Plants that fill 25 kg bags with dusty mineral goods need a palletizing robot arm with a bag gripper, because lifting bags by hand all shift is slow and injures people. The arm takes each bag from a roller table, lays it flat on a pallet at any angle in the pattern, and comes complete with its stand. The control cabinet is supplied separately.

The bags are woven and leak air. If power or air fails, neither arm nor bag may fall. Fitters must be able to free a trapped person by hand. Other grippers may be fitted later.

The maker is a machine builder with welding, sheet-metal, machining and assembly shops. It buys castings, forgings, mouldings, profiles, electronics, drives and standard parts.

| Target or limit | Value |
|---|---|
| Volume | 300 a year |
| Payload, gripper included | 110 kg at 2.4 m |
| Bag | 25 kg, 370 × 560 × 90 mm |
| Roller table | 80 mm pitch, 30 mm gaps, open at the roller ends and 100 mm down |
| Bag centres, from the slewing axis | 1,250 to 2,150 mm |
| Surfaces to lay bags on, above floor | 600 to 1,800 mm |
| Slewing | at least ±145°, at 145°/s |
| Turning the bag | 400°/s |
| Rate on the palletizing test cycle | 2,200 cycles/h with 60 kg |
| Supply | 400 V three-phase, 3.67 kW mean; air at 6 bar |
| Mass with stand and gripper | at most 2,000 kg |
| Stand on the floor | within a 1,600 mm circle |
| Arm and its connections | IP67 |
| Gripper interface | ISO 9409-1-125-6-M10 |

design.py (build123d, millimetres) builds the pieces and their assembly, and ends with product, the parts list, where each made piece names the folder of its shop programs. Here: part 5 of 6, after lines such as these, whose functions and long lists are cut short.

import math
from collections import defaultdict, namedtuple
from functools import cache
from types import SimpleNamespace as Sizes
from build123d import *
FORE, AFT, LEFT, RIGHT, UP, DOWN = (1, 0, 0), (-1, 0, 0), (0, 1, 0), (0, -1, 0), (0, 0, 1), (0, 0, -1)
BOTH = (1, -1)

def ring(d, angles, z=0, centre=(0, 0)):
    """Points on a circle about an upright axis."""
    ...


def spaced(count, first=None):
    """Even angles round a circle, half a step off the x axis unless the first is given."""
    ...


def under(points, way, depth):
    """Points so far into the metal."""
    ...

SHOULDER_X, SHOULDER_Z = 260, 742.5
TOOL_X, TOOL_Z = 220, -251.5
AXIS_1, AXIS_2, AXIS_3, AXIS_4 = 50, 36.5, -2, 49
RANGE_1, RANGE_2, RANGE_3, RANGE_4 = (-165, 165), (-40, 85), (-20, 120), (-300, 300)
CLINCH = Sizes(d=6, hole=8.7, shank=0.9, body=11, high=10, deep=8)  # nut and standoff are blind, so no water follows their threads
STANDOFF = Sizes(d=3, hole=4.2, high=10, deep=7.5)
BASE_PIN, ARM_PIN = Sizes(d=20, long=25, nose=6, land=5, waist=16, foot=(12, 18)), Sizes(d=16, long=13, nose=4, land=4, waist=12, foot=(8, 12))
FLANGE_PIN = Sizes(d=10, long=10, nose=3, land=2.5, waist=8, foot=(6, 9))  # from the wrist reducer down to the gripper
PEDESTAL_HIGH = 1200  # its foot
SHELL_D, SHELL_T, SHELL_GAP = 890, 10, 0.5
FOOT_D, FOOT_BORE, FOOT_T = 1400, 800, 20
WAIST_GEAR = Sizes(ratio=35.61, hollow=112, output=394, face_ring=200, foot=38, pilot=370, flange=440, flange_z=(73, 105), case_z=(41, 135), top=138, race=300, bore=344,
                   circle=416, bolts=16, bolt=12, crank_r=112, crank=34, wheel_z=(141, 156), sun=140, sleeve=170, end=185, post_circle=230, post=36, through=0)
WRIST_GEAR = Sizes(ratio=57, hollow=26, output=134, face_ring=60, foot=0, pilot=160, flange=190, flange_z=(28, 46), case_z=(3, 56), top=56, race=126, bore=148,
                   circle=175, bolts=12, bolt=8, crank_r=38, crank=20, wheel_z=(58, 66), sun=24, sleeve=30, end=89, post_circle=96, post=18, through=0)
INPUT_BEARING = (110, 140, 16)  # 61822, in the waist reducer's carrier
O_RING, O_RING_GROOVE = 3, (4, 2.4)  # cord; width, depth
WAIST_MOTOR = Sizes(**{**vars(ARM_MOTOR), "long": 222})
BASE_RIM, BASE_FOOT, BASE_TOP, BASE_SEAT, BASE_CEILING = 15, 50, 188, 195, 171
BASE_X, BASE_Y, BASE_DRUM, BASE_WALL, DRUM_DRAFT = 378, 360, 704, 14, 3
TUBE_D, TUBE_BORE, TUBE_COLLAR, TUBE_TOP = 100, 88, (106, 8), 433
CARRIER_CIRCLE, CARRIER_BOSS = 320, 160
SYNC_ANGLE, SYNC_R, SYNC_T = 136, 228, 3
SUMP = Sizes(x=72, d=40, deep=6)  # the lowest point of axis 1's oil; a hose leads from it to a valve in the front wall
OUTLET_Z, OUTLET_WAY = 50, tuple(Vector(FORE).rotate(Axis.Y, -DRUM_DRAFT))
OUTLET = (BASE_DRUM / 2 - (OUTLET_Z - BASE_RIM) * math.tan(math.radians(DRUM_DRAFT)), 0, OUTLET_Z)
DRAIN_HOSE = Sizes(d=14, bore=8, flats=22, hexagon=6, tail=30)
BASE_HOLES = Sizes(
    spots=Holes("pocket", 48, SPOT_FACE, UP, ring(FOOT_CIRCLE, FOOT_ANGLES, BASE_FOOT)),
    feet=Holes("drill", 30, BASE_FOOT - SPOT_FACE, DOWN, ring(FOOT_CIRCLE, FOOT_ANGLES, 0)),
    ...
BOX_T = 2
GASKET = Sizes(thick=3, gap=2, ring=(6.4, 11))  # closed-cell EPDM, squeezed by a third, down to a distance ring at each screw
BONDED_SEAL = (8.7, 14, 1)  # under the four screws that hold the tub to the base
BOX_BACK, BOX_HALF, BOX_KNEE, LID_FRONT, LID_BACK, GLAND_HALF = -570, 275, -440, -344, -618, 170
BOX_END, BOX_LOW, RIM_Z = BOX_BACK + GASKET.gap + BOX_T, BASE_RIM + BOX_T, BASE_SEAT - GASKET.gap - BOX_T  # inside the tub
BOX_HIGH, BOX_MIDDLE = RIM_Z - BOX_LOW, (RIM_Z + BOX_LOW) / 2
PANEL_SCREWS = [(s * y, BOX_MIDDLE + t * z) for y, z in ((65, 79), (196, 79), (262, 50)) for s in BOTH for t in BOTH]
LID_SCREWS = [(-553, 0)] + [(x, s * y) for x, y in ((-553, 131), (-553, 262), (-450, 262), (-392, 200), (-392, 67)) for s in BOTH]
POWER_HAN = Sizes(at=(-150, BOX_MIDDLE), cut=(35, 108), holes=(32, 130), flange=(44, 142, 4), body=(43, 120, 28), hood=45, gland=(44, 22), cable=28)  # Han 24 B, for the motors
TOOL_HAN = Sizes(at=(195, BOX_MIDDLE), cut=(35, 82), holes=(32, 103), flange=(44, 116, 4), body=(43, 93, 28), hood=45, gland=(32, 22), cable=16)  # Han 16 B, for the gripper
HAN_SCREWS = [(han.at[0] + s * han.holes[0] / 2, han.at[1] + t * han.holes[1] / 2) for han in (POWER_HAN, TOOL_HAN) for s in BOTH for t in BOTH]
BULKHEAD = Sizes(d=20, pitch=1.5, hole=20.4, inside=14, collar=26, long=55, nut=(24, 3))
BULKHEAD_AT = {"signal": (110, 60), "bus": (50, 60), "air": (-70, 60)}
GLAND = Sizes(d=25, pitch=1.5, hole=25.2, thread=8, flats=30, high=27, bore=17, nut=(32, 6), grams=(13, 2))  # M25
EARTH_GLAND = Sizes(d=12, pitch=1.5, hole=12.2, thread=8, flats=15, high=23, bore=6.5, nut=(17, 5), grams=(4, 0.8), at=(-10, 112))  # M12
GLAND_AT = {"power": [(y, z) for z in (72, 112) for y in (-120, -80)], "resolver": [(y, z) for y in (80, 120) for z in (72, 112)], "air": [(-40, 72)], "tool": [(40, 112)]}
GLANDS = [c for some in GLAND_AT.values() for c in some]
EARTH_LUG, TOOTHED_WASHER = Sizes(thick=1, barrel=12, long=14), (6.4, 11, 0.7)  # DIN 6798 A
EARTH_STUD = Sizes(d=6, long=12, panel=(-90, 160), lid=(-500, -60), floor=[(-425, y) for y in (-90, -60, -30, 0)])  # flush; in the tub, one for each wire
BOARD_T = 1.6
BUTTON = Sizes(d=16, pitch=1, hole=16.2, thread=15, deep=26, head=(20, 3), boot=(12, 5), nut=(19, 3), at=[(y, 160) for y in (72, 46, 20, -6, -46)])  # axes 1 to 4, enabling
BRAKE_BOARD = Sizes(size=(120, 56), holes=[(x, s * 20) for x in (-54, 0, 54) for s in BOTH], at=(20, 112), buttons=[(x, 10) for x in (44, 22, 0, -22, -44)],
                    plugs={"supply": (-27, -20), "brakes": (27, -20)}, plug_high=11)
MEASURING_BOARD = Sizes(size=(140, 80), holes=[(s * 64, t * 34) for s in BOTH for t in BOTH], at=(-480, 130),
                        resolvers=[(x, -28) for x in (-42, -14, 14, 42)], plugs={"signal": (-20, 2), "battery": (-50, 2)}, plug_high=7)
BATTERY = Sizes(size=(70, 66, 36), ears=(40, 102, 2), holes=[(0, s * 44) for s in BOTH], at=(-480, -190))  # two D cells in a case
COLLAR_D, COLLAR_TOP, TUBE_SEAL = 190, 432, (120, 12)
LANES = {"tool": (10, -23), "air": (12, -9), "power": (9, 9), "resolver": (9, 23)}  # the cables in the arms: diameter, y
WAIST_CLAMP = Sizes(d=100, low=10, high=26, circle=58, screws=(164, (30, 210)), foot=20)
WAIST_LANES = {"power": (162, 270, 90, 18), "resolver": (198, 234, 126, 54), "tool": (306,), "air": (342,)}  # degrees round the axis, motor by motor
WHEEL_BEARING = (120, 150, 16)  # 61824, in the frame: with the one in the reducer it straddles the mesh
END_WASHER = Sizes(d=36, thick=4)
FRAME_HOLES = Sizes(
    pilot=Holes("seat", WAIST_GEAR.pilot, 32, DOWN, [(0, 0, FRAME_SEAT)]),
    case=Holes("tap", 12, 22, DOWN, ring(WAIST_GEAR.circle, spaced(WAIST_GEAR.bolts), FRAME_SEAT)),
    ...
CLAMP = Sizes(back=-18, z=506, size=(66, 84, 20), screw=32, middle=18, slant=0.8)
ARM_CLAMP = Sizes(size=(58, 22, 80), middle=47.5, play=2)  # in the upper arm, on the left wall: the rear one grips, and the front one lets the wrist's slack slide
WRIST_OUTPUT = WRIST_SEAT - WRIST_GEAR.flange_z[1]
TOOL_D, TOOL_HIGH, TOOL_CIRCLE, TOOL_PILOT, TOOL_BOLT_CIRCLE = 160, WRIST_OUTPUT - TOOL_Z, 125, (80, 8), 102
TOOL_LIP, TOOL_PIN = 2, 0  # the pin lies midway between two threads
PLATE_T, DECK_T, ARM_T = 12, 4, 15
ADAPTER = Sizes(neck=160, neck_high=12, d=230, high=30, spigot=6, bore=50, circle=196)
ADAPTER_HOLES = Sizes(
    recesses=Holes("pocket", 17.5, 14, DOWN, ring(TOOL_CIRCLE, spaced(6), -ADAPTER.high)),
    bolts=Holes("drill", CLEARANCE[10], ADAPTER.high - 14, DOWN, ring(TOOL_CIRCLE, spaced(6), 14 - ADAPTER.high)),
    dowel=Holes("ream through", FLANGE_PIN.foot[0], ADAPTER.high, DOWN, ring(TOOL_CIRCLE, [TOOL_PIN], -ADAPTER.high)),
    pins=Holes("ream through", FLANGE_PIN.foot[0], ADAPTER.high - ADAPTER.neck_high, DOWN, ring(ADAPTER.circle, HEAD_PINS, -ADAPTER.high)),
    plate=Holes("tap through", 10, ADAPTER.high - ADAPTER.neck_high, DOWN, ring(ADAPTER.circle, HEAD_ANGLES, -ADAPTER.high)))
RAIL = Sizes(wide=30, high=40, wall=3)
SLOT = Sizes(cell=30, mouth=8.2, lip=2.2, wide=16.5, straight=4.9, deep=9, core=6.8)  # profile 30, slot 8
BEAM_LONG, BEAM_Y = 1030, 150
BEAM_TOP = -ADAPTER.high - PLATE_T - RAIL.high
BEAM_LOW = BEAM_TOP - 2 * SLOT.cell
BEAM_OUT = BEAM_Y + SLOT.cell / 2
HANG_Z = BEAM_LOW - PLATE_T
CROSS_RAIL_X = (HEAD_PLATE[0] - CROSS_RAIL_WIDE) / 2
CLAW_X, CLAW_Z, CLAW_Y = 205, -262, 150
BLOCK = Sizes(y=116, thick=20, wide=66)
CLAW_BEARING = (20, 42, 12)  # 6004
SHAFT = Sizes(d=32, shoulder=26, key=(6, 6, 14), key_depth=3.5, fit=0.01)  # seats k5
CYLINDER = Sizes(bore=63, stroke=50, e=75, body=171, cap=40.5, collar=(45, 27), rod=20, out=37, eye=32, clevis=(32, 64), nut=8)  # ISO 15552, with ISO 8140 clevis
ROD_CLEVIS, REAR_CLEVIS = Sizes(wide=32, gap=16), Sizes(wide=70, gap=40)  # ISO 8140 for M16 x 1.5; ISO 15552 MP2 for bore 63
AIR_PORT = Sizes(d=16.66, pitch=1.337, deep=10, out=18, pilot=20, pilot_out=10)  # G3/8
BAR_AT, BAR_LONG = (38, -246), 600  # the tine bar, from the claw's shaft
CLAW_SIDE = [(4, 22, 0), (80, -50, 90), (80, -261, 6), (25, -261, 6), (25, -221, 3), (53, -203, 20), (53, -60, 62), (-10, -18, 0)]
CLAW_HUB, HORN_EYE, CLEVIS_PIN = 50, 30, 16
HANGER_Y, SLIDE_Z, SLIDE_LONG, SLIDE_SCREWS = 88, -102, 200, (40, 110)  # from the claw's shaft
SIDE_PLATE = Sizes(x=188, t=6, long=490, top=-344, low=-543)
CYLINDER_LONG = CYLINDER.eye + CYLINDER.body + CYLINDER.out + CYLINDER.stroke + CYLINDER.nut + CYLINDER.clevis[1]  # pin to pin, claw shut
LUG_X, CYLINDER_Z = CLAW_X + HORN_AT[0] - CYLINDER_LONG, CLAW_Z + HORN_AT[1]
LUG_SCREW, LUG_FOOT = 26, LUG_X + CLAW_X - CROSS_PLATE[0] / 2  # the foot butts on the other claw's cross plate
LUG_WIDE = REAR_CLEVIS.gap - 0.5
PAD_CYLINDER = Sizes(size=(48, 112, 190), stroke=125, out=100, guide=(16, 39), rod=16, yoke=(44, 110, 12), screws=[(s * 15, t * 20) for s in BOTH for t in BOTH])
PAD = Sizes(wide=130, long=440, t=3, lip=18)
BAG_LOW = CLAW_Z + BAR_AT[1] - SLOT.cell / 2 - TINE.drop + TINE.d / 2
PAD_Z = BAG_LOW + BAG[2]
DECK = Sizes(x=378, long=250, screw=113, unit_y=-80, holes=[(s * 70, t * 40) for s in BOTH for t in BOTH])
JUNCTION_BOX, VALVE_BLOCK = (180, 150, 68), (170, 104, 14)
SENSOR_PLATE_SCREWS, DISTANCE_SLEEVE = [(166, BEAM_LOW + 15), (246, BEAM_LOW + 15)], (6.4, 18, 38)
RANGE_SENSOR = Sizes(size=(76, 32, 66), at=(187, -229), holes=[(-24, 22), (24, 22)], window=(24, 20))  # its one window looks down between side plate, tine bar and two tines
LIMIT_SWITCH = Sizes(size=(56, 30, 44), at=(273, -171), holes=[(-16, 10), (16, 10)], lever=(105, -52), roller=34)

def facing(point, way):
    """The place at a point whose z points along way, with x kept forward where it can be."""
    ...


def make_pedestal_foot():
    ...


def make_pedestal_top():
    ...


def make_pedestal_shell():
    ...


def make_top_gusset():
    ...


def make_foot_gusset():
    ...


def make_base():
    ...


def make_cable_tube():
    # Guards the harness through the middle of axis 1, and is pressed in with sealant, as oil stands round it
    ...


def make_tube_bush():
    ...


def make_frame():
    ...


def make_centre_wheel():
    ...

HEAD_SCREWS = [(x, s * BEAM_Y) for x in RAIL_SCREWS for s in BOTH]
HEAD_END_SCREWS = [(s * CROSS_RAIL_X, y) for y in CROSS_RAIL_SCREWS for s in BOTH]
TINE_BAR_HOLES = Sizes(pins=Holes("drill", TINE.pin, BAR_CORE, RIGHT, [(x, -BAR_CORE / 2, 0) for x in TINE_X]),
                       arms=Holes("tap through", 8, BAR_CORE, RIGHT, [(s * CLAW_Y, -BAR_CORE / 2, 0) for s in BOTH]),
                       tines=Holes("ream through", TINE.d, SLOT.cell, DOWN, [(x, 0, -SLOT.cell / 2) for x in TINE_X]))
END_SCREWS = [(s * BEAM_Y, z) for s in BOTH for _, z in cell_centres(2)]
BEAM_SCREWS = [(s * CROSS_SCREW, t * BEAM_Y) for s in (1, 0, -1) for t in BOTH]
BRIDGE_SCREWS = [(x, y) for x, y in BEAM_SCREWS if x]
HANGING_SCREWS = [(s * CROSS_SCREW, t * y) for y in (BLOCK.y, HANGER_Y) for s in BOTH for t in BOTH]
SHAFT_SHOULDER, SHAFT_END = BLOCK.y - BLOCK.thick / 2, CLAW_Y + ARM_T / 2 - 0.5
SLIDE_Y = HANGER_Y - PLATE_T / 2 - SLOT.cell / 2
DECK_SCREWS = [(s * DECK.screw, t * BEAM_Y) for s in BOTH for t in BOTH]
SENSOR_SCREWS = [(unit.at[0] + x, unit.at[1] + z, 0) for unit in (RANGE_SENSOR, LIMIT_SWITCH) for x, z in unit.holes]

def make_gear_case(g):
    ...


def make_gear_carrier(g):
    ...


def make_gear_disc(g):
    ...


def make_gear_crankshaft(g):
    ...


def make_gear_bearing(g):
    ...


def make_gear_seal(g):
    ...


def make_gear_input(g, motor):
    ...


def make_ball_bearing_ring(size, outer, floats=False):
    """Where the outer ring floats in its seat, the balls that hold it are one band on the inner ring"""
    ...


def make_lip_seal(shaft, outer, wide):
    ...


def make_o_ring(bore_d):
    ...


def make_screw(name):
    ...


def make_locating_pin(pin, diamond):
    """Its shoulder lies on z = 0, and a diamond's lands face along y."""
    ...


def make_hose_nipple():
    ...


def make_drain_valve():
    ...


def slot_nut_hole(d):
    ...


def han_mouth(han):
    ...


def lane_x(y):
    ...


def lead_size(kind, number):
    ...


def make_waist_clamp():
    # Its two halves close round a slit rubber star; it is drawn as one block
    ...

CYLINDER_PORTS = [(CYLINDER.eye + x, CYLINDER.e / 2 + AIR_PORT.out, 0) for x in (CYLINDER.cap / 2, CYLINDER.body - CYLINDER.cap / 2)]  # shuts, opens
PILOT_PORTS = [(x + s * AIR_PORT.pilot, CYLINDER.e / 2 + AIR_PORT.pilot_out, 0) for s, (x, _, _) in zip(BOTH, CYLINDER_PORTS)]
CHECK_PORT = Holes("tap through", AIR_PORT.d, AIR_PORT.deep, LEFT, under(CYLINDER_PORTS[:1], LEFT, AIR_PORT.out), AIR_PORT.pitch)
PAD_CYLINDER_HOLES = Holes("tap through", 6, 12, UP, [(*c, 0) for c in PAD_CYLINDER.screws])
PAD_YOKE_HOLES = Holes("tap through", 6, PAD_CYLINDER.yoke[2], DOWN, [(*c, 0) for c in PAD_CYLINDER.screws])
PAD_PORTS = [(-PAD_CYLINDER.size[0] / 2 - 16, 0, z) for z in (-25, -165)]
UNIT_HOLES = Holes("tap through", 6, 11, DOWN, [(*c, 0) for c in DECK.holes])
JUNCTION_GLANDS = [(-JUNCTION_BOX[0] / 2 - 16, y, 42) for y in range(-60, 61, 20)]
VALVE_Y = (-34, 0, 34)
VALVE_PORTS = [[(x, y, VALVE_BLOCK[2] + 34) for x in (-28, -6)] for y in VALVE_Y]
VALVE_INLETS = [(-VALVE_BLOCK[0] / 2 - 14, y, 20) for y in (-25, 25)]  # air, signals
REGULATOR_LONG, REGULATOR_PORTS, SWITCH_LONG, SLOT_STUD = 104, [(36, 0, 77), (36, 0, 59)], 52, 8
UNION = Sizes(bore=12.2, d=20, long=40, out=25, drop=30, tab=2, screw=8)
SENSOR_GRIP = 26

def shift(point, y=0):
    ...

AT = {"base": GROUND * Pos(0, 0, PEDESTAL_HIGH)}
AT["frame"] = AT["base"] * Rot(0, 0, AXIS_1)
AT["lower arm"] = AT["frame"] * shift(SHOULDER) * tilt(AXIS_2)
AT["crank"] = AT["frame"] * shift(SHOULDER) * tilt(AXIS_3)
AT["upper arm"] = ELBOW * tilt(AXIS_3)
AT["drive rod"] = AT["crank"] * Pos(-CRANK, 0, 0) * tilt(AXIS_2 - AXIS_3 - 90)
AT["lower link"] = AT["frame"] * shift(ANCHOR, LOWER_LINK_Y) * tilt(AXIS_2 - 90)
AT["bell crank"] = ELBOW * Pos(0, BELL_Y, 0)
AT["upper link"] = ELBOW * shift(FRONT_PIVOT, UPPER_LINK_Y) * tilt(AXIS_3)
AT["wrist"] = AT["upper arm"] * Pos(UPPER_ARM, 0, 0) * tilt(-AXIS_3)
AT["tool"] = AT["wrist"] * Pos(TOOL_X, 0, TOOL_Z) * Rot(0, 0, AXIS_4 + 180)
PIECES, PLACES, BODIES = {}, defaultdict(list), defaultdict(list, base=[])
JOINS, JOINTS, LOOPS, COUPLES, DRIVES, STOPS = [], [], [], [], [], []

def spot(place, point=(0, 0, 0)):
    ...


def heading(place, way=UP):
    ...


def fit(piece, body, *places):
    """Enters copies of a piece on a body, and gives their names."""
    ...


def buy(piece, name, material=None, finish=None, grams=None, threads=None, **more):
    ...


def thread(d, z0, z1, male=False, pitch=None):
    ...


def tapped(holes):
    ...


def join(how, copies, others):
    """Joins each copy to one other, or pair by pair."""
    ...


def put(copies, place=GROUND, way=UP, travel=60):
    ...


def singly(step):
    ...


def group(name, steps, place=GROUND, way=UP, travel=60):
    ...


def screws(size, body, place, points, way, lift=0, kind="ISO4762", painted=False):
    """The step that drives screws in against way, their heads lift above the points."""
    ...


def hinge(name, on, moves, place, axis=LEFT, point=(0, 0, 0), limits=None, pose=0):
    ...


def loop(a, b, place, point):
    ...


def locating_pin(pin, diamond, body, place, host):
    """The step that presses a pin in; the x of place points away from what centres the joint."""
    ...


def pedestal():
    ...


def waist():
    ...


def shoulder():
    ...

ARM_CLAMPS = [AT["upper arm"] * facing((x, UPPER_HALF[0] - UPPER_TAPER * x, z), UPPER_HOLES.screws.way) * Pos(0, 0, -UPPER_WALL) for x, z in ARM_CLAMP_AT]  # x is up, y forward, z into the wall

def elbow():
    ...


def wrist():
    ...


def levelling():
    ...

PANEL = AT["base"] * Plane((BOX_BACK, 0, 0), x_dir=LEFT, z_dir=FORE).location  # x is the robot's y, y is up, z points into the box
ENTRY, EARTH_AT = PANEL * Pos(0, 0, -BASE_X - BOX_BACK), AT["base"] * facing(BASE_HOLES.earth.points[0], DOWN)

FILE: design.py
BONDS = {"Connector panel": [PANEL * Pos(*EARTH_STUD.panel)], "Box lid": [AT["base"] * facing((*EARTH_STUD.lid, BASE_SEAT), DOWN)],
         "Box floor": [AT["base"] * Pos(*c, BOX_LOW) for c in EARTH_STUD.floor]}  # on each sheet's inner face
BRAKE_BOARD_AT = PANEL * Pos(*BRAKE_BOARD.at, STANDOFF.high - BOX_T)
BOARD_Z = BASE_RIM + STANDOFF.high


def earth_lugs(*places):
    """The steps that lay a lug and a toothed washer on each of these bare seats."""
    lug = buy("Earth lug", "angled ring terminal M6 for an earth wire of 6 mm2", "copper", "tin", 4)
    washer = buy("Toothed washer", "toothed lock washer DIN 6798 A 6.4", "spring steel", "zinc steel", 0.4)
    return [put(fit(lug, "base", *places), places[0], UP, 20), put(fit(washer, "base", *[place * Pos(0, 0, EARTH_LUG.thick) for place in places]), places[0], UP, 20)]


def bond(sheet):
    """The steps that give a sheet of the box its earth studs."""
    places = BONDS[sheet]
    studs = fit(buy("Earth stud", f"STUD M{EARTH_STUD.d}x{EARTH_STUD.long}"), "base", *[place * Pos(0, 0, -BOX_T) for place in places])
    nuts = fit(buy("Nut M6", "ISO4032 M6"), "base", *[place * Pos(0, 0, EARTH_LUG.thick + TOOTHED_WASHER[2]) for place in places])
    join("press", studs, [sheet + "-1"])
    return [put(studs, places[0], DOWN, 20), *earth_lugs(*places), put(nuts, places[0], UP, 20)]


def gasket(piece, place, centres, way):
    """The steps that lay a gasket, with a distance ring in each hole, in the gap that begins at place."""
    spacer = buy("Distance ring", "distance ring {} x {} x {}, stainless".format(*GASKET.ring, GASKET.gap), "stainless steel 304", "stainless steel", 1)
    return [put(fit(piece, "base", place * Pos(0, 0, (GASKET.gap - GASKET.thick) / 2)), place, way, 20), put(fit(spacer, "base", *[place * Pos(*c) for c in centres]), place, way, 10)]


def entries(piece, nut, unit, g, centres):
    """The steps that fit cable glands in the tub's front wall."""
    buy(piece, unit, "PA6", "light grey plastic", g.grams[0], thread(g.d, 0, -g.thread, True, g.pitch))
    buy(nut, unit, "PA6", "light grey plastic", g.grams[1], thread(g.d, 0, g.nut[1], pitch=g.pitch))
    return [put(fit(piece, "base", *[ENTRY * Pos(*c) for c in centres]), ENTRY, UP, 15), put(fit(nut, "base", *[ENTRY * facing((*c, -BOX_T), DOWN) for c in centres]), ENTRY, DOWN, 15)]


def connector_box():
    base = AT["base"]
    middle = base * Pos(0, 0, BOX_MIDDLE)
    floor, sides = fit("Box floor", "base", base * Pos(0, 0, BASE_RIM)), fit("Box side", "base", middle, middle * Rot(180, 0, 0))
    front, back, rim = fit("Gland plate", "base", ENTRY * Pos(0, 0, -BOX_T)), fit("Box back", "base", PANEL * Pos(0, 0, GASKET.gap)), fit("Box rim", "base", base * Pos(0, 0, RIM_Z))
    panel = fit("Connector panel", "base", PANEL * Pos(0, 0, -BOX_T))
    for sheets, other in ((sides + front + back, floor), (sides + front + back, rim), (sides, front), (sides, back)):
        join("weld", sheets, other)  # unbroken TIG seams from outside, dressed flush where base and gaskets lie
    nut = buy("Clinch nut", "blind self-clinching nut M6, steel", "steel", "zinc steel", 5, thread(CLINCH.d, -CLINCH.shank, CLINCH.deep))
    post = buy("Standoff", "blind self-clinching standoff M3 x 10, steel", "steel", "zinc steel", 0.8, thread(STANDOFF.d, STANDOFF.high, STANDOFF.high - STANDOFF.deep))
    back_nuts = fit(nut, "base", *[PANEL * Pos(*c, BOX_END - BOX_BACK) for c in PANEL_SCREWS])
    lid_nuts = fit(nut, "base", *[base * facing((*c, RIM_Z), DOWN) for c in LID_SCREWS])
    board_place, battery_place = base * Pos(*MEASURING_BOARD.at, BOARD_Z) * Rot(0, 0, 90), base * Pos(*BATTERY.at, BOARD_Z)
    floor_posts = fit(post, "base", *[place * Pos(*c, -STANDOFF.high) for place, unit in ((board_place, MEASURING_BOARD), (battery_place, BATTERY)) for c in unit.holes])
    panel_posts = fit(post, "base", *[BRAKE_BOARD_AT * Pos(*c, -STANDOFF.high) for c in BRAKE_BOARD.holes])
    for pressed, sheet in ((back_nuts, back), (lid_nuts, rim), (floor_posts, floor), (panel_posts, panel)):
        join("press", pressed, sheet)
    battery = buy("Battery", "lithium battery pack 7.2 V 17 Ah, two cells in a rigid case with protection and lead", "ABS", "black plastic", 240)
    tray = [put(floor), put(sides), put(front, base, FORE), *group("rim", [put(rim), put(lid_nuts, way=DOWN, travel=10)]),
            *group("back", [put(back), put(back_nuts, base, FORE, 10)], base, AFT), put(floor_posts, way=DOWN, travel=15), *bond("Box floor"),
            *entries("Cable gland", "Gland nut", "divisible nylon cable gland M25, IP68, with its seal, lock nut and inserts, for plugged cables of 9 to 17", GLAND, GLANDS),
            *entries("Earth gland", "Earth gland nut", "nylon cable gland M12, IP68, with its seal and lock nut, for cables of 3 to 6.5", EARTH_GLAND, [EARTH_GLAND.at]),
            put(fit("Measuring board", "base", board_place), travel=200), screws("M3x8", "base", board_place, [(*c, BOARD_T) for c in MEASURING_BOARD.holes], UP)]
    outside = lambda c: PANEL * Pos(*c, -BOX_T) * Rot(180, 0, 0)
    hans = (("Power", POWER_HAN, "heavy-duty connector Han-Modular 24 B, 1000 V 70 A, with a 16 A module for axis 4 and the brakes, keyed, with locking levers, flange gasket and screw seals, IP67", 1.5),
            ("Tool", TOOL_HAN, "heavy-duty connector Han 16 B, 500 V 16 A, keyed, with locking levers, flange gasket and screw seals, IP67", 1))
    mated = [fit(buy(f"{title} {half}", unit, "aluminium", "dark grey paint", grams * size), "base", outside(han.at))[0] for title, han, unit, size in hans for half, grams in (("socket", 260), ("plug", 380))]
    male = thread(BULKHEAD.d, 0, -BULKHEAD.inside, True, BULKHEAD.pitch)
    rounds = (fit(buy("Signal connector", "keyed circular bulkhead connector M20, 12 poles, IP67, with its O-ring and plug", "brass", "nickel", 90, male), "base", outside(BULKHEAD_AT["signal"]), outside(BULKHEAD_AT["bus"]))
              + fit(buy("Air coupling", "bulkhead air coupling M20, 16 bar, with its O-ring", "brass", "nickel", 90, male), "base", outside(BULKHEAD_AT["air"])))
    lock_nut = buy("Lock nut", "hex lock nut M20x1.5, 24 across flats, 3 high", "brass", "nickel", 5, thread(BULKHEAD.d, 0, BULKHEAD.nut[1], pitch=BULKHEAD.pitch))
    button = "panel push button 16 mm, momentary, 24 V 5 A, IP67, with boot, O-ring, nut and a lead with a keyed plug"
    wired = [put(panel), put(panel_posts, base, AFT, 15), *bond("Connector panel"),
             put(fit(buy("Brake button", button, "PA6", "black plastic", 9, thread(BUTTON.d, 0, -BUTTON.thread, True, BUTTON.pitch)), "base", *map(outside, BUTTON.at)), base, AFT, 35),
             *singly(put(fit(buy("Brake button nut", button, "brass", "nickel", 3, thread(BUTTON.d, 0, BUTTON.nut[1], pitch=BUTTON.pitch)), "base", *[PANEL * Pos(*c) for c in BUTTON.at]), base, FORE, 35)),
             put(fit("Brake board", "base", BRAKE_BOARD_AT), base, FORE),
             screws("M3x8", "base", BRAKE_BOARD_AT, [(*c, BOARD_T) for c in BRAKE_BOARD.holes], UP),
             put(mated, base, AFT, 30), screws("M4x12", "base", PANEL, [(*c, -BOX_T) for c in HAN_SCREWS], DOWN, POWER_HAN.flange[2]),
             put(fit(buy("Nut M4", "ISO10511 M4"), "base", *[PANEL * Pos(*c) for c in HAN_SCREWS]), base, FORE, 10),
             put(rounds, base, AFT, 30), put(fit(lock_nut, "base", *[PANEL * Pos(*c) for c in BULKHEAD_AT.values()]), base, FORE, 20)]
    mark = base * Rot(0, 0, SYNC_ANGLE) * Pos(SYNC_R, 0, BASE_TOP)
    seals = fit(buy("Bonded seal", "bonded seal M8, 8.7 x 14 x 1, nitrile, 400 bar", "steel", "zinc steel", 0.55), "base", *[base * facing(p, AFT) * Pos(0, 0, BOX_T) for p in BASE_HOLES.box.points])
    return [*group("box", tray, base, AFT), put(seals, base, AFT, 220), {**screws("M8x16", "base", base, BASE_HOLES.box.points, AFT, BOX_T + BONDED_SEAL[2]), "travel": 220},
            put(fit(battery, "base", battery_place), travel=200), screws("M3x8", "base", battery_place, [(*c, BATTERY.ears[2]) for c in BATTERY.holes], UP),
            *gasket("Panel gasket", PANEL, PANEL_SCREWS, DOWN), *group("panel", wired, base, AFT), screws("M6x12", "base", PANEL, [(*c, -BOX_T) for c in PANEL_SCREWS], DOWN, kind="ISO7380"),
            *gasket("Lid gasket", base * Pos(0, 0, RIM_Z + BOX_T), LID_SCREWS, UP), *group("lid", [put(fit("Box lid", "base", base * Pos(0, 0, BASE_SEAT))), *bond("Box lid")], travel=30),
            screws("M6x12", "base", base, [(*c, BASE_SEAT) for c in LID_SCREWS], UP, BOX_T, "ISO7380", painted=True),
            put(fit("Sync bracket", "base", mark), mark, FORE, 150), screws("M6x12", "base", base, BASE_HOLES.sync.points, UP, SYNC_T, "ISO7380")]

# ---------------------------------------------------------------- gripper
def slot_nuts(d, body, place, points, way):
    """Nuts in a slot that runs along the x of place, and the step that slides them in from its end."""
    piece = buy(f"Slot nut M{d}", f"T-slot nut with a sprung ball, for profile 30, slot 8, M{d}, steel", "steel", "zinc steel", 9, tapped(slot_nut_hole(d)))
    return put(fit(piece, body, *[place * facing(p, way) for p in points]), place, FORE, BEAM_LONG)


def claw(number, side):
    """One claw with its cross plate, side plate and cylinder; side has +x toward this claw. Gives the steps for its cross plate and for the rest, and where it needs nuts in the beams."""
    body, barrel, rod = f"claw {number}", f"cylinder {number}", f"piston {number}"
    axle = side * Pos(CLAW_X, 0, CLAW_Z)
    flat = lambda y, thick: axle * facing((0, y + thick / 2, 0), RIGHT)  # a plate drawn in (x, z), its middle at y
    ends = [axle * facing((0, 0, 0), (0, s, 0)) for s in BOTH]
    hinge(body, "tool", body, axle)
    shaft = fit("Claw shaft", body, ends[1])
    bench = [put(shaft)]
    for s, end, piece in zip(BOTH, ends, ("Claw arm", "Claw drive arm")):
        housing = fit("Bearing block", "tool", axle * Rot(0, 0, 90 - 90 * s) * facing((0, BLOCK.y + BLOCK.thick / 2, 0), RIGHT))
        seat = end * Pos(0, 0, SHAFT_SHOULDER)
        rings = fit(buy("Claw bearing outer ring", "BEARING 6004"), "tool", seat) + fit(buy("Claw bearing inner ring", "BEARING 6004"), body, seat)
        key = fit(buy("Key", "parallel key DIN6885 B 6 x 6 x 14, steel C45", "steel C45", "bright steel", 4), body,
                  axle * facing((CLAW_BEARING[0] / 2 - SHAFT.key_depth, s * (SHAFT_END - SHAFT.key[2] / 2), 0), FORE))
        join("press", rings, housing + shaft)
        outer = CLAW_Y + ARM_T / 2
        bench += [*group(f"bearing block {housing[0][-1]}", [put(housing), put(rings, end, DOWN, 20)], end), put(fit("Spacer", body, seat * Pos(0, 0, CLAW_BEARING[2])), end),
                  put(key, axle, FORE, 10), put(fit(piece, body, flat(s * CLAW_Y, ARM_T)), end, UP, 25), put(fit("End washer", body, end * Pos(0, 0, outer)), end, UP, 10),
                  screws("M8x20", body, end, [(0, 0, outer + END_WASHER.thick)], UP, kind="ISO7380")]
    bar, half = axle * shift(BAR_AT) * Rot(0, 0, 90), SLOT.cell / 2
    arms = [(s * CLAW_Y, -half, 0) for s in BOTH]
    spine, tines = fit("Tine bar", body, bar), fit("Tine", body, *[bar * Pos(*p) * Rot(0, 0, -90) for p in TINE_BAR_HOLES.tines.points])
    pins = fit(buy("Spring pin", "slotted spring pin ISO 8752 4 x 24, heavy duty, 11.24 kN", "spring steel", "blackened steel", 1.4), body,
               *[bar * facing(p, RIGHT) for p in TINE_BAR_HOLES.pins.points])
    join("press", pins, spine)
    comb = [put(spine), put(tines, way=DOWN, travel=35), put(pins, bar, RIGHT, 35)]
    hangers = fit("Hanger", "tool", *[flat(s * HANGER_Y, PLATE_T) for s in BOTH])
    top = side * Pos(CLAW_X, 0, HANG_Z)
    bench[1:1] = [put([hanger], end, UP, 90) for hanger, end in zip(hangers, ends)]
    for s in BOTH:
        slide = side * Pos(SIDE_PLATE.x + SIDE_PLATE.t + SLIDE_LONG / 2, s * SLIDE_Y, CLAW_Z + SLIDE_Z)
        points = [(x, s * (SLIDE_Y + half), SLIDE_Z) for x in SLIDE_SCREWS]
        bench += [put(fit("Slide bar", "tool", slide), way=DOWN), {**slot_nuts(6, "tool", axle, points, (0, s, 0)), "travel": SLIDE_LONG},
                  {**screws("M6x20", "tool", axle, points, (0, s, 0), PLATE_T), "travel": 100}]
    bench += [put(fit("Side plate", "tool", side * facing((SIDE_PLATE.x, 0, 0), FORE)), side, AFT),
              screws("M8x25", "tool", side, [(SIDE_PLATE.x, s * SLIDE_Y, CLAW_Z + SLIDE_Z) for s in BOTH], AFT, kind="ISO7380"),
              *group(f"comb {number}", comb, side, DOWN), screws("M8x45", body, bar, arms, RIGHT, CLAW_SIDE[2][0] - BAR_AT[0] - half)]

    AT[barrel] = back = side * Pos(LUG_X, -CLAW_Y, CYLINDER_Z)
    front = back * Pos(CYLINDER_LONG, 0, 0)
    unit = "ISO air cylinder 63 x 50, magnetic piston with two reed switches, rear fork MP2 and rod clevis, 1870 N at 6 bar"
    cylinder = (fit(buy("Claw cylinder", unit, "aluminium", "anodised aluminium", 1900, tapped(CHECK_PORT)), barrel, back)
                + fit(buy("Claw cylinder rod", unit, "chromed steel C45", "chrome", 900), rod, front))
    hinge(barrel, "tool", barrel, back)
    JOINTS.append({"name": f"grip {number}", "type": "slide", "on": barrel, "moves": rod, "at": spot(back, (CYLINDER.eye + CYLINDER.body, 0, 0)), "axis": heading(back, AFT), "range": [0, CYLINDER.stroke]})
    STOPS.extend({"joint": f"grip {number}", "at": end, "between": cylinder} for end in (0, CYLINDER.stroke))
    DRIVES.append({"joint": f"grip {number}", "by": cylinder, "rated": 1682, "peak": 1870, "speed": 300})
    loop(rod, body, front, (0, 0, 0))
    lug_points = [(LUG_X + s * LUG_SCREW, -CLAW_Y, BEAM_LOW) for s in BOTH]
    plate_points = [(CLAW_X + x, y, BEAM_LOW) for x, y in BEAM_SCREWS]
    pinning = []
    for name, fork, place, on in (("Rear clevis pin", REAR_CLEVIS, back, barrel), ("Clevis pin", ROD_CLEVIS, front, rod)):
        pin, long = place * facing((0, 0, 0), RIGHT), fork.wide + 4
        pinning += [put(fit(buy(name, f"clevis pin {CLEVIS_PIN} x {long} with groove", "steel", "zinc steel", round(1.7 * long)), on, pin), pin, UP, long + 9),
                    put(fit(buy("E clip", "DIN6799 12"), on, pin * Pos(0, 0, -fork.wide / 2 - 1.42) * Rot(0, 0, 90)), pin, RIGHT, 25)]
    check = buy("Check valve", "pilot-operated air check valve G3/8 with swivelling push-in ports 8 and 4", "brass", "nickel", 70, thread(AIR_PORT.d, 0, 2 - AIR_PORT.deep, True, AIR_PORT.pitch))
    valved = [put(cylinder), put(fit(check, barrel, back * facing(CHECK_PORT.points[0], LEFT)), back, LEFT, 15)]
    plating = [put(fit("Cross plate", "tool", top), way=DOWN), screws("M6x20", "tool", side, plate_points, DOWN, PLATE_T)]
    fitting = [put(fit("Cylinder lug", "tool", back * facing((0, LUG_WIDE / 2, 0), RIGHT)), way=DOWN), screws("M6x20", "tool", side, lug_points, DOWN, PLATE_T, "ISO7380"),
               *group(barrel, valved, way=DOWN), *pinning[:2], {"group": body, "steps": bench}, {"put": ["@" + body], "path": [heading(side, (110, 0, 0)), [0, 0, -250]]},
               screws("M6x25", "tool", top, [(*c, PLATE_T) for c in HANGING_SCREWS], UP), *pinning[2:]]
    return Sizes(plating=plating, fitting=fitting, nuts=[tuple((AT["tool"].inverse() * side * Pos(*p)).position) for p in lug_points + plate_points])


def adapter_pins(adapter):
    """Above, the spigot centres the adapter and a diamond pin clocks it; below."""
    tool, (first, second) = AT["tool"], ADAPTER_HOLES.pins.points
    below = [tool * Plane(p, x_dir=Vector(second) - Vector(first), z_dir=DOWN).location for p in (first, second)]
    above = tool * Rot(0, 0, TOOL_PIN) * Pos(TOOL_CIRCLE / 2, 0, 0)
    return [locating_pin(FLANGE_PIN, diamond, "tool", place, adapter) for place, diamond in zip([*below, above], (False, True, True))]


def gripper():
    tool = AT["tool"]
    sides = [tool, tool * Rot(0, 0, 180)]
    claws = [claw(k + 1, side) for k, side in enumerate(sides)]
    head_z, beam_z = BEAM_TOP + RAIL.high, BEAM_TOP - SLOT.cell
    head = tool * Pos(0, 0, head_z)
    rail_points = [(*c, BEAM_TOP) for c in HEAD_SCREWS]
    deck_points = [[(s * DECK.x + x, y, z) for x, y in DECK_SCREWS] for s, z in ((1, BEAM_TOP), (-1, BEAM_LOW))]
    bridge_points = [(*c, BEAM_LOW) for c in BRIDGE_SCREWS]
    sensor_points = [(x, -BEAM_OUT, z) for x, z in SENSOR_PLATE_SCREWS]
    end_points = [[(s * (BEAM_LONG / 2 + DECK_T), y, beam_z + z) for y, z in END_SCREWS] for s in BOTH]
    beams = fit("Beam", "tool", *[tool * Pos(0, s * BEAM_Y, beam_z) for s in BOTH])
    steps = [put(beams), slot_nuts(6, "tool", tool, rail_points + deck_points[0], UP), slot_nuts(6, "tool", tool, bridge_points + deck_points[1] + claws[0].nuts + claws[1].nuts, DOWN),
             slot_nuts(6, "tool", tool, sensor_points, RIGHT), slot_nuts(8, "tool", tool, [REGULATOR_AT], LEFT), slot_nuts(8, "tool", tool, [SWITCH_AT], RIGHT)]
    for side, points, way in zip(sides, end_points, (FORE, AFT)):
        steps += [put(fit("End plate", "tool", side * facing((BEAM_LONG / 2, 0, beam_z), FORE)), side, FORE), screws("M8x20", "tool", tool, points, way, kind="ISO7380")]

    unit = "guided air cylinder 32 x 125, twin guide rods, 362 N up at 6 bar, 121 N down through a regulator fitting"
    pad_place = tool * Pos(0, 0, PAD_Z)
    press = (fit(buy("Pad cylinder", unit, "aluminium", "anodised aluminium", 2000, tapped(PAD_CYLINDER_HOLES)), "tool", tool * Pos(0, 0, HANG_Z))
             + fit(buy("Pad cylinder yoke", unit, "chromed steel C45", "chrome", 1300, tapped(PAD_YOKE_HOLES)), "pad", pad_place * Pos(0, 0, PAD.t)))
    ends = (PAD_CYLINDER.out - PAD_CYLINDER.stroke, PAD_CYLINDER.out)
    JOINTS.append({"name": "pad", "type": "slide", "on": "tool", "moves": "pad", "at": spot(tool, (0, 0, HANG_Z - PAD_CYLINDER.size[2])), "axis": list(UP), "range": list(ends)})
    STOPS.extend({"joint": "pad", "at": end, "between": press} for end in ends)
    DRIVES.append({"joint": "pad", "by": press, "rated": 121, "peak": 362, "speed": 400})
    bridge = [put(press), put(fit("Pad bridge", "tool", tool * Pos(0, 0, HANG_Z))), screws("M6x20", "tool", tool, [(*c, BEAM_LOW) for c in PAD_CYLINDER.screws], UP)]
    steps += [*group("pad cylinder", bridge, tool, DOWN), screws("M6x20", "tool", tool, bridge_points, DOWN, PLATE_T, "ISO7380"),
              *claws[0].plating, *claws[1].plating, *claws[0].fitting, *claws[1].fitting,
              put(fit("Top pad", "pad", pad_place), tool, LEFT, 600), screws("M6x12", "pad", pad_place, [(*c, 0) for c in PAD_CYLINDER.screws], DOWN, kind="ISO7380")]

    terminal = "valve terminal with three pneumatic solenoid valves 5/2, G1/8, 24 V DC, two coils"
    seats = [JUNCTION_AT, VALVES_AT]
    junction = "fieldbus junction box 24 V, 8 inputs and 8 outputs, IP67, with a keyed plug for its supply"
    units = [fit(buy("Junction box", junction, "PC", "#dcdee0 plastic", 650, tapped(UNIT_HOLES)), "tool", seats[0])
             + fit(buy("Junction box plug", junction, "brass", "nickel", 20), "tool", seats[0] * facing(JUNCTION_GLANDS[-1], AFT)),
             fit(buy("Valve block", terminal, "aluminium", "anodised aluminium", 700, tapped(UNIT_HOLES)), "tool", seats[1])
             + fit(buy("Valve", terminal, "aluminium", "#3f86c8 plastic", 130), "tool", *[seats[1] * Pos(0, y, VALVE_BLOCK[2]) for y in VALVE_Y])]
    for name, seat, unit, points, way in zip(("junction deck", "valve deck"), seats, units, deck_points, (UP, DOWN)):
        bench = [put(fit("Deck", "tool", seat * Pos(0, -DECK.unit_y, -DECK_T))), put(unit), screws("M6x12", "tool", seat, UNIT_HOLES.points, DOWN, DECK_T, "ISO7380")]
        steps += [*group(name, bench, tool, way), screws("M6x12", "tool", tool, points, way, DECK_T, "ISO7380")]
    wall, stud = SENSORS_AT, thread(8, 0, -SLOT_STUD, True)
    sensors = (fit(buy("Range sensor", "laser distance sensor 24 V for the stack's height", "ABS", "#2f8fe0 plastic", 180), "tool", wall * Pos(*RANGE_SENSOR.at, DECK_T))
               + fit(buy("Limit switch", "limit switch 24 V with roller lever", "zinc", "zinc steel", 220), "tool", wall * Pos(*LIMIT_SWITCH.at, DECK_T)))
    sleeves = fit(buy("Distance sleeve", "distance sleeve {} x {} x {}".format(*DISTANCE_SLEEVE), "aluminium", "anodised aluminium", 23), "tool", *[tool * facing(p, RIGHT) for p in sensor_points])
    bench = [put(fit("Sensor plate", "tool", wall), wall), put(sensors, wall), screws("M4x35", "tool", wall, SENSOR_SCREWS, UP, DECK_T + SENSOR_GRIP),
             put(fit(buy("Nut M4", "ISO10511 M4"), "tool", *[wall * facing(p, DOWN) for p in SENSOR_SCREWS]), wall, DOWN, 10)]
    steps += [put(sleeves, wall), *group("sensors", bench, wall), screws("M6x50", "tool", tool, sensor_points, RIGHT, DISTANCE_SLEEVE[2] + DECK_T),
              put(fit(buy("Air regulator", "air filter regulator 0 to 8 bar with non-return valve, on a stud M8", "aluminium", "#d8dad8 paint", 380, stud), "tool", tool * facing(REGULATOR_AT, LEFT)), tool, LEFT),
              put(fit(buy("Pressure switch", "pressure switch 24 V, 1 to 10 bar, on a stud M8", "steel", "zinc steel", 120, stud), "tool", tool * facing(SWITCH_AT, RIGHT)), tool, RIGHT)]
    crown = [put(fit("Head plate", "tool", head)),
             put(fit("Cross rail", "tool", *[side * Pos(CROSS_RAIL_X, 0, head_z - RAIL.high / 2) * Rot(0, 0, 90) for side in sides]), way=DOWN),
             screws("M6x25", "tool", head, [(*c, PLATE_T) for c in HEAD_END_SCREWS], UP, kind="ISO10642")]
    steps += [put(fit("Long rail", "tool", *[side * Pos(0, BEAM_Y, head_z - RAIL.high / 2) for side in sides])), *group("head plate", crown, tool),
              screws("M6x60", "tool", tool, rail_points, UP, RAIL.high + PLATE_T, "ISO10642")]
    adapter = fit("Adapter", "tool", tool)
    bag = fit(buy("Bag", "25 kg bag of filter glass", "fabric", "white plastic", 25000, prop=True), "bag", tool * Pos(0, 0, BAG_LOW))
    JOINTS.append({"name": "bag", "type": "slide", "on": "tool", "moves": "bag", "at": spot(tool, (0, 0, BAG_LOW)), "axis": heading(tool, RIGHT), "range": [0, 620], "loose": True})
    return [*group("adapter", [put(adapter), *adapter_pins(adapter)], tool, DOWN), screws("M10x30", "tool", tool, ADAPTER_HOLES.bolts.points, DOWN),
            *group("gripper", steps, tool, DOWN, 120), screws("M10x30", "tool", tool, ADAPTER_HOLES.plate.points, DOWN, PLATE_T), put(bag, tool, RIGHT, 620)]


REGULATOR_AT, SWITCH_AT = (-480, BEAM_OUT, BEAM_TOP - SLOT.cell / 2), (492, -BEAM_OUT, BEAM_LOW + SLOT.cell / 2)
UNION_AT = AT["wrist"] * Pos(TOOL_X, 0, WRIST_OUTPUT + WRIST_GEAR.flange_z[0]) * Rot(0, 0, spaced(WRIST_GEAR.bolts)[UNION.screw]) * Pos(WRIST_GEAR.circle / 2, 0, 0)
JUNCTION_AT = AT["tool"] * Pos(DECK.x, DECK.unit_y, BEAM_TOP + DECK_T)
VALVES_AT = AT["tool"] * Rot(0, 0, 180) * Pos(DECK.x, DECK.unit_y, BEAM_LOW)
SENSORS_AT = AT["tool"] * facing((0, -BEAM_OUT - DISTANCE_SLEEVE[2], 0), RIGHT)
ORDER = pedestal()
waist_steps, SERVO_1 = waist()
shoulder_steps, SERVO_2, SERVO_3 = shoulder()
elbow_steps = elbow()
wrist_steps, SERVO_4 = wrist()
ORDER += waist_steps + shoulder_steps + elbow_steps + wrist_steps + levelling() + connector_box() + gripper()

# The controller keeps axes 2 and 3 within 65 degrees of each other, and the gripper clear of robot and pedestal.
for joint in JOINTS:
    if joint["name"] in ("axis 2", "axis 3"):
        joint["after"] = {"axis 3": sum(RANGE_2) / 2 - AXIS_3} if joint["name"] == "axis 2" else {"axis 2": sum(RANGE_3) / 2 - AXIS_2}


# ================================================================ cables and hoses
# They are bundled and tied to frame, wrist, beams and pedestal, and run in woven sleeves from clamp to clamp; ties and sleeves are left out
CABLES = []
BLACK, RED, BLUE, EARTH = "black rubber", "#c8283c plastic", "#1f3f9a plastic", "#9cb82e plastic"


def run(body, *points, place=None):
    """Points of a cable on one body; a fourth entry is the way that the cable takes there."""
    place = place or AT[body]
    return [[body, spot(place, p[:3]), heading(place, p[3]) if len(p) > 3 else None] for p in points]


def cable(d, finish, *runs):
    """Enters a cable; where no way is given it follows the circle through a point and its neighbours."""
    through = [list(point) for some in runs for point in some]
    for before, point, after in zip(through, through[1:], through[2:]):
        a, b = Vector(point[1]) - Vector(before[1]), Vector(after[1]) - Vector(point[1])
        point[2] = point[2] or [round(v, 4) for v in (a * b.dot(b) + b * a.dot(a)).normalized()]
    CABLES.append({"d": d, "finish": finish, "through": through})


def floor_cables():
    """From the plugs back under the box, down the pedestal and away to the cabinet."""
    for d, finish, (y, z), mouth, drop, angle in ((POWER_HAN.cable, "#3a2e30 plastic", POWER_HAN.at, han_mouth(POWER_HAN), 196, 190),
                                                  (TOOL_HAN.cable, "#9a9a94 plastic", TOOL_HAN.at, han_mouth(TOOL_HAN), 125, 162),
                                                  (12, BLACK, BULKHEAD_AT["signal"], BULKHEAD.long, 130, 165), (10, "#8f86c4 plastic", BULKHEAD_AT["bus"], BULKHEAD.long, 190, 169),
                                                  (12, "#7f8fd0 plastic", BULKHEAD_AT["air"], BULKHEAD.long, 150, 174)):
        x, r, foot = BOX_BACK - BOX_T - mouth, (SHELL_D + d) / 2 + 6, FOOT_T + d / 2 - PEDESTAL_HIGH
        cable(d, finish, run("base", (x, y, z, AFT), (x - drop / 2, y, z - drop / 2, DOWN), (x, y, z - drop, FORE)),
              run("base", (r + 85, 0, z - drop - 55), (r, 0, z - drop - 260, DOWN), (r, 0, foot + 90, DOWN), (r + 90, 0, foot, FORE), (FOOT_D / 2, 0, foot, FORE), place=AT["base"] * Rot(0, 0, angle)))


def behind_socket(han, dz):
    y, z = han.at
    return run("base", (BOX_BACK - BOX_T + 14, y, z + dz, FORE))


def behind_bulkhead(name):
    return run("base", (BOX_BACK - BOX_T + BULKHEAD.inside, *BULKHEAD_AT[name], FORE))


def on_measuring_board(point, way):
    return run("base", (*point, BOARD_T + MEASURING_BOARD.plug_high, way), place=AT["base"] * Pos(*MEASURING_BOARD.at, BOARD_Z) * Rot(0, 0, 90))


def backward(points):
    return [[body, point, way and [-v for v in way]] for body, point, way in points[::-1]]


def box_leads():
    barrel = lambda place: run("base", (-EARTH_LUG.barrel, 0, EARTH_LUG.long, DOWN), place=place)
    supply, *studs = BONDS["Box floor"]
    y, z = EARTH_GLAND.at
    cable(4, EARTH, behind_socket(POWER_HAN, 48), run("base", (-470, -76, 100, DOWN)), barrel(supply))
    slack = [(-470, -56, 120), (-510, -96, 158)], [(-440, -30, 120), (-470, -44, 150), (-496, -56, 146)], [(-BASE_X - GLAND.thread - 8, y, z, FORE), (-330, y, z, FORE), (-170, y, z, FORE)]
    for start, way, end in zip(studs, slack, (*BONDS["Connector panel"], *BONDS["Box lid"], EARTH_AT)):
        cable(4, EARTH, backward(barrel(start)), run("base", *way), barrel(end))
    cable(6, BLACK, behind_bulkhead("signal"), on_measuring_board(MEASURING_BOARD.plugs["signal"], DOWN))
    cable(4, BLACK, run("base", (BATTERY.at[0] - 24, BATTERY.at[1] + BATTERY.size[1] / 2, BOARD_Z + BATTERY.size[2] / 2, LEFT), (-482, -60, 44, LEFT), (-482, 56, 54, LEFT)), on_measuring_board(MEASURING_BOARD.plugs["battery"], DOWN))
    cable(6, "#8f86c4 plastic", behind_bulkhead("bus"), run("base", (-505, 85, 82), (-505, 160, 86)), backward(behind_socket(TOOL_HAN, -18)))
    on_board = lambda c: run("base", (*c, BOARD_T + BRAKE_BOARD.plug_high, DOWN), place=BRAKE_BOARD_AT)
    for c, dz, reach in zip(BRAKE_BOARD.plugs.values(), (30, 38), (-520, -500)):
        cable(6, BLACK, behind_socket(POWER_HAN, dz), run("base", (reach, -110, 132, LEFT), (reach, BRAKE_BOARD.at[0] + c[0] - 40, 98, LEFT)), on_board(c))
    for (y, z), (u, v) in zip(BUTTON.at, BRAKE_BOARD.buttons):
        bow = ((y + BRAKE_BOARD.at[0] + u) / 2, (z + BRAKE_BOARD.at[1] + v) / 2, BUTTON.deep + 16, RIGHT)
        cable(4, BLACK, run("base", (y, z, BUTTON.deep - BOX_T, UP), bow, place=PANEL), on_board((u, v)))


def drain_hose():
    """From the sump of axis 1 to the drain valve, ahead of the harness."""
    tail = DRAIN_HOSE.tail
    cable(DRAIN_HOSE.d, BLACK, run("base", (SUMP.x, 0, CARRIER_BOSS - tail, DOWN), (SUMP.x + 70, 0, OUTLET_Z + 6, FORE), (*under([OUTLET], OUTLET_WAY, tail)[0], OUTLET_WAY)))


def through_waist(kind, number=0):
    """From a gland in the neck's window, through the base and up the tube to the frame's clamp; the cables stand in a ring and twist."""
    c, angle = WAIST_CLAMP, WAIST_LANES[kind][number]
    (y, z), (u, v, _) = GLAND_AT[kind][number], ring(c.circle, [angle + AXIS_1])[0]
    return (run("base", (-BASE_X - GLAND.thread, y, z, FORE), (-330, y, z, FORE), (u - 70, v, 80 - u, FORE), (u, v, 150 - u / 2, UP))
            + run("frame", *[(*ring(c.circle, [angle], COLLAR_TOP + high)[0], UP) for high in (c.low, c.high)]))


def motor_leads():
    """A power and a resolver lead to each motor."""
    for k, kind in enumerate(("power", "resolver")):
        s, y = BOTH[k], LANES[kind][1]
        start = lambda axis: on_measuring_board(MEASURING_BOARD.resolvers[axis], UP) if k else behind_socket(POWER_HAN, 18 * axis - 40)
        ways = [run("frame", (-8, 58, 514 + 14 * k, (0.4, 1, 0)), (24, 170, 504 + 18 * k, (0.1, 1, 0)), (42 - 7 * s, 241 + 12 * s, 560, UP)),
                run("frame", (42 - 30 * k, -62 - 6 * k, 511 + 10 * k, (2, -1, 0)), (140, -85 - 14 * k, 488 + 4 * k), (232 + 10 * s, -165, 480, RIGHT), (260 + 10 * s, -440, 520)),
                run("frame", (22 + 4 * k, 78 - 8 * k, 511 + 16 * k, (0.45, 1, 0)), (50, 180, 484 + 16 * k), (66, 300, 484 + 16 * k), (200 + 12 * s, 490, 545))]
        for axis, (servo, way) in enumerate(zip((SERVO_1, SERVO_2, SERVO_3), ways)):
            cable(lead_size(kind, axis), BLACK, start(axis), through_waist(kind, axis), way, [servo.leads[k]])
        spare = run("frame", (52 - 10 * k, 36 + 14 * k, 494, (2, 3, 0)), (128, 160, 452 + 12 * k), (250, 248, 448 + 12 * k, FORE), (345, 170, 456 + 12 * k, RIGHT), (300, y + 50, 486))  # a loop in the left cheek
        cable(LANES[kind][0], BLACK, start(3), through_waist(kind, 3), spare, along_arms(y), run("wrist", (70, 0.8 * y, -76), (132 - 6 * k, 32 + 10 * k, -92 + 22 * k), (182 - 16 * k, 76 - 4 * k, -80 + 14 * k)), [SERVO_4.leads[1 - k]])


def along_arms(y):
    """From under the shoulder through both arms to the wrist pivot. The elbow's slack lies between the two arms' clamps, and the wrist's in waves between clamp and guide."""
    x, v = lane_x(y), 0.8 * y
    clamp, guide = (run("upper arm", *[(0, -s * ARM_CLAMP.size[1] / 2, y - ARM_CLAMP.middle, LEFT) for s in BOTH], place=seat) for seat in ARM_CLAMPS)
    return (run("frame", (SHOULDER_X - 30, y, 600)) + run("lower arm", (0, y, 0), (x + 16, y, 200), (x, y, CLAMP.z - 30, UP), (x, y, CLAMP.z + 30, UP), (44, v, 770))
            + run("upper arm", (84, v, -40), (120, v, 58), (178, v, 112, FORE)) + clamp + run("upper arm", (335, v, 142, FORE), (440, v, 42, FORE), (532, v, 116, FORE), (632, v, 19, FORE)) + guide
            + run("upper arm", (830, v, 52, FORE), (905, v, 8), (945, v, -42)) + run("wrist", (0, v, -72, FORE)))


def coil(r0, r1, z, start, end):
    """Three and a half loose turns round the adapter, which sink to the head plate past its rim."""
    count = round((end - start) / 60)
    turns = [(r0 + (r1 - r0) * k / count, start + (end - start) * k / count) for k in range(count + 1)]
    return run("tool", *[ring(2 * r, [angle], z - min(13, max(0, r - ADAPTER.d / 2 - 4)))[0] for r, angle in turns])


REGULATOR, PRESSURE_SWITCH = AT["tool"] * facing(REGULATOR_AT, LEFT), AT["tool"] * facing(SWITCH_AT, RIGHT)


def gland(k):
    return run("tool", (*JUNCTION_GLANDS[k], AFT), place=JUNCTION_AT)


def tool_supply():
    (d, y), (hose, v) = LANES["tool"], LANES["air"]
    cable(d, BLACK, behind_socket(TOOL_HAN, 14), through_waist("tool"), run("frame", (62, y, 502, FORE), (170, y, 515)), along_arms(y),
          run("wrist", (66, -24, -88), (88, -34, -140), (118, -62, -205), (222, -94, -236)), coil(98, 142, d / 2 + 2 - ADAPTER.neck_high, 115, 1370), run("tool", (165, -70, -16)), backward(gland(6)))
    cable(hose, BLUE, behind_bulkhead("air"), through_waist("air"), run("frame", (72, v, 502, FORE), (170, v, 515)), along_arms(v),
          run("wrist", (64, -8, -88), (86, -14, -138), (106, -62, -186)), run("wrist", (UNION.out, -UNION.long / 2, -UNION.drop, LEFT), place=UNION_AT))
    cable(hose, BLACK, run("wrist", (UNION.out, UNION.long / 2, -UNION.drop, LEFT), place=UNION_AT), coil(100, 146, hose / 2 + 1, 135, 1500), run("tool", (-50, 192, -22), (-200, 216, -84)),
          run("tool", (*REGULATOR_PORTS[0], AFT), place=REGULATOR))

def gripper_lines():
    tool = lambda *points: run("tool", *points)
    cable(12, BLACK, run("tool", (*REGULATOR_PORTS[1], FORE), place=REGULATOR), tool((-330, 205, -78), (-245, 158, -66), (-220, 96, -96)), run("tool", (*VALVE_INLETS[1], FORE), place=VALVES_AT))
    cable(8, RED, run("tool", (0, 0, REGULATOR_LONG, UP), place=REGULATOR),
          tool((-492, 300, -130), (-506, 262, -162, (-0.1, -1, 0)), (-524, -120, -158), (-480, -180, -146), (-400, -180, -104), (-220, -178, -132), (90, -220, -125), (300, -226, -105), (440, -200, -96),
               (528, -214, -82), (556, -260, -96), (508, -274, -120)), run("tool", (0, 0, SWITCH_LONG, DOWN), place=PRESSURE_SWITCH))
    for valve, (ports, side) in enumerate(zip(VALVE_PORTS, (-1, 0, 1))):
        for k, port in enumerate(ports):
            start, y = run("tool", (*port, UP), (port[0] - 30, port[1], port[2] + 28 + 10 * k, AFT), place=VALVES_AT), -side * 62
            if side:
                x, mouth = side * (LUG_X + CYLINDER_PORTS[k][0]), side * (CYLINDER_PORTS[k][1] - CLAW_Y)
                end = tool((x - 36, y, -118 + 10 * (x > 0), FORE), (x, y, -152, DOWN), (x, y, CYLINDER_Z + 32, DOWN), (x, mouth, CYLINDER_Z, (0, -side, 0)))
            else:
                x, _, z = PAD_PORTS[k]
                end = tool((-124, 14 - 4 * k, -102), (x - 36 - 30 * k, 12 * k, HANG_Z + z + 34, DOWN), (x, 0, HANG_Z + z, FORE))
            cable(8, (BLACK, BLUE)[k], start, tool((-215, 58 - 36 * valve - 10 * k, -100)), end)
    cable(8, BLACK, gland(3), tool((226, -129, -48), (194, -186, -66), (120, -172, -72, AFT), (-200, -172, -72, AFT), (-252, -110, -68), (-232, 30, -78), (-236, 84, -104)), run("tool", (*VALVE_INLETS[0], FORE), place=VALVES_AT))
    cable(5, BLACK, gland(0), tool((248, -162, -44), (274, -183, -64), (340, -174, -84, FORE), (468, -176, -84, FORE)), run("tool", (0, 19, 11, RIGHT), place=PRESSURE_SWITCH))
    (x, z), (wide, deep, _) = LIMIT_SWITCH.at, LIMIT_SWITCH.size
    cable(6, RED, gland(1), tool((236, -152, -44), (216, -232, -84), (208, -232, -152)), run("tool", (x - wide / 2, z, DECK_T + deep / 2, FORE), place=SENSORS_AT))
    (x, z), (_, deep, high) = RANGE_SENSOR.at, RANGE_SENSOR.size
    cable(5, BLACK, gland(2), tool((230, -140, -42), (214, -200, -56), (192, -238, -120)), run("tool", (x, z + high / 2, DECK_T + deep / 2, RIGHT), place=SENSORS_AT))
    for k, s in enumerate(BOTH):  # reed switches, and the check valves' pilot lines
        cable(4, BLUE, run(f"cylinder {k + 1}", *[(*port, FORE) for port in PILOT_PORTS]))
        cable(4, BLACK, gland(4 + k), tool((232, 20 * k - 60, -76, DOWN), (150, -s * 60, -124), (100, -s * 84, -175)), tool((s * (LUG_X + 140), s * (CYLINDER.e / 2 - 2 - CLAW_Y), CYLINDER_Z + 16, (-1, -s, 0))))


floor_cables()
box_leads()
drain_hose()
motor_leads()
tool_supply()
gripper_lines()


def copies(name, piece):
    return [place * piece for place in PLACES[name]]


if __name__ == "__main__":
    assembly = Compound(children=[
        *copies("Pedestal foot", make_pedestal_foot()),  # Pedestal foot
        *copies("Pedestal shell", make_pedestal_shell()),  # Pedestal shell
        *copies("Pedestal top", make_pedestal_top()),  # Pedestal top
        *copies("Foot gusset", make_foot_gusset()),  # Foot gusset
        *copies("Top gusset", make_top_gusset()),  # Top gusset
        *copies("Round pin 20", make_locating_pin(BASE_PIN, False)),  # Round pin 20
        *copies("Diamond pin 20", make_locating_pin(BASE_PIN, True)),  # Diamond pin 20
        *copies("Frame", make_frame()),  # Frame
        *copies("Base", make_base()),  # Base
        *copies("Waist reducer case", make_gear_case(WAIST_GEAR)),  # Waist reducer case
        *copies("Waist reducer carrier", make_gear_carrier(WAIST_GEAR)),  # Waist reducer carrier
        *copies("Waist reducer crankshaft", make_gear_crankshaft(WAIST_GEAR)),  # Waist reducer crankshaft
        *copies("Waist reducer input gear", make_gear_input(WAIST_GEAR, WAIST_MOTOR)),  # Waist reducer input gear
        *copies("Waist reducer cycloid disc", make_gear_disc(WAIST_GEAR)),  # Waist reducer cycloid disc
        *copies("Waist reducer main bearing", make_gear_bearing(WAIST_GEAR)),  # Waist reducer main bearing
        *copies("Waist reducer lip seal", make_gear_seal(WAIST_GEAR)),  # Waist reducer lip seal
        *copies("Waist reducer O ring", make_o_ring(WAIST_GEAR.pilot - 2 * O_RING_GROOVE[1])),  # Waist reducer O ring
        *copies("Waist reducer face O ring", make_o_ring(WAIST_GEAR.face_ring)),  # Waist reducer face O ring
        *copies("Waist reducer input bearing outer ring", make_ball_bearing_ring(INPUT_BEARING, True)),  # Waist reducer input bearing outer ring
        *copies("Waist reducer input bearing inner ring", make_ball_bearing_ring(INPUT_BEARING, False)),  # Waist reducer input bearing inner ring
        *copies("Centre wheel", make_centre_wheel()),  # Centre wheel
        *copies("Wheel bearing outer ring", make_ball_bearing_ring(WHEEL_BEARING, True, floats=True)),  # Wheel bearing outer ring
        *copies("Wheel bearing inner ring", make_ball_bearing_ring(WHEEL_BEARING, False, floats=True)),  # Wheel bearing inner ring
        *copies("Hose nipple", make_hose_nipple()),  # Hose nipple
        *copies("Drain valve", make_drain_valve()),  # Drain valve
        *copies("Cable tube", make_cable_tube()),  # Cable tube
        *copies("Tube bush", make_tube_bush()),  # Tube bush
        *copies("Waist clamp", make_waist_clamp()),  # Waist clamp
        *copies("Cap screw M6x35", make_screw("ISO4762 M6x35")),  # Cap screw M6x35
        *copies("Lip seal 100", make_lip_seal(TUBE_D, FRAME_HOLES.seal.d, FRAME_HOLES.seal.depth)),  # Lip seal 100
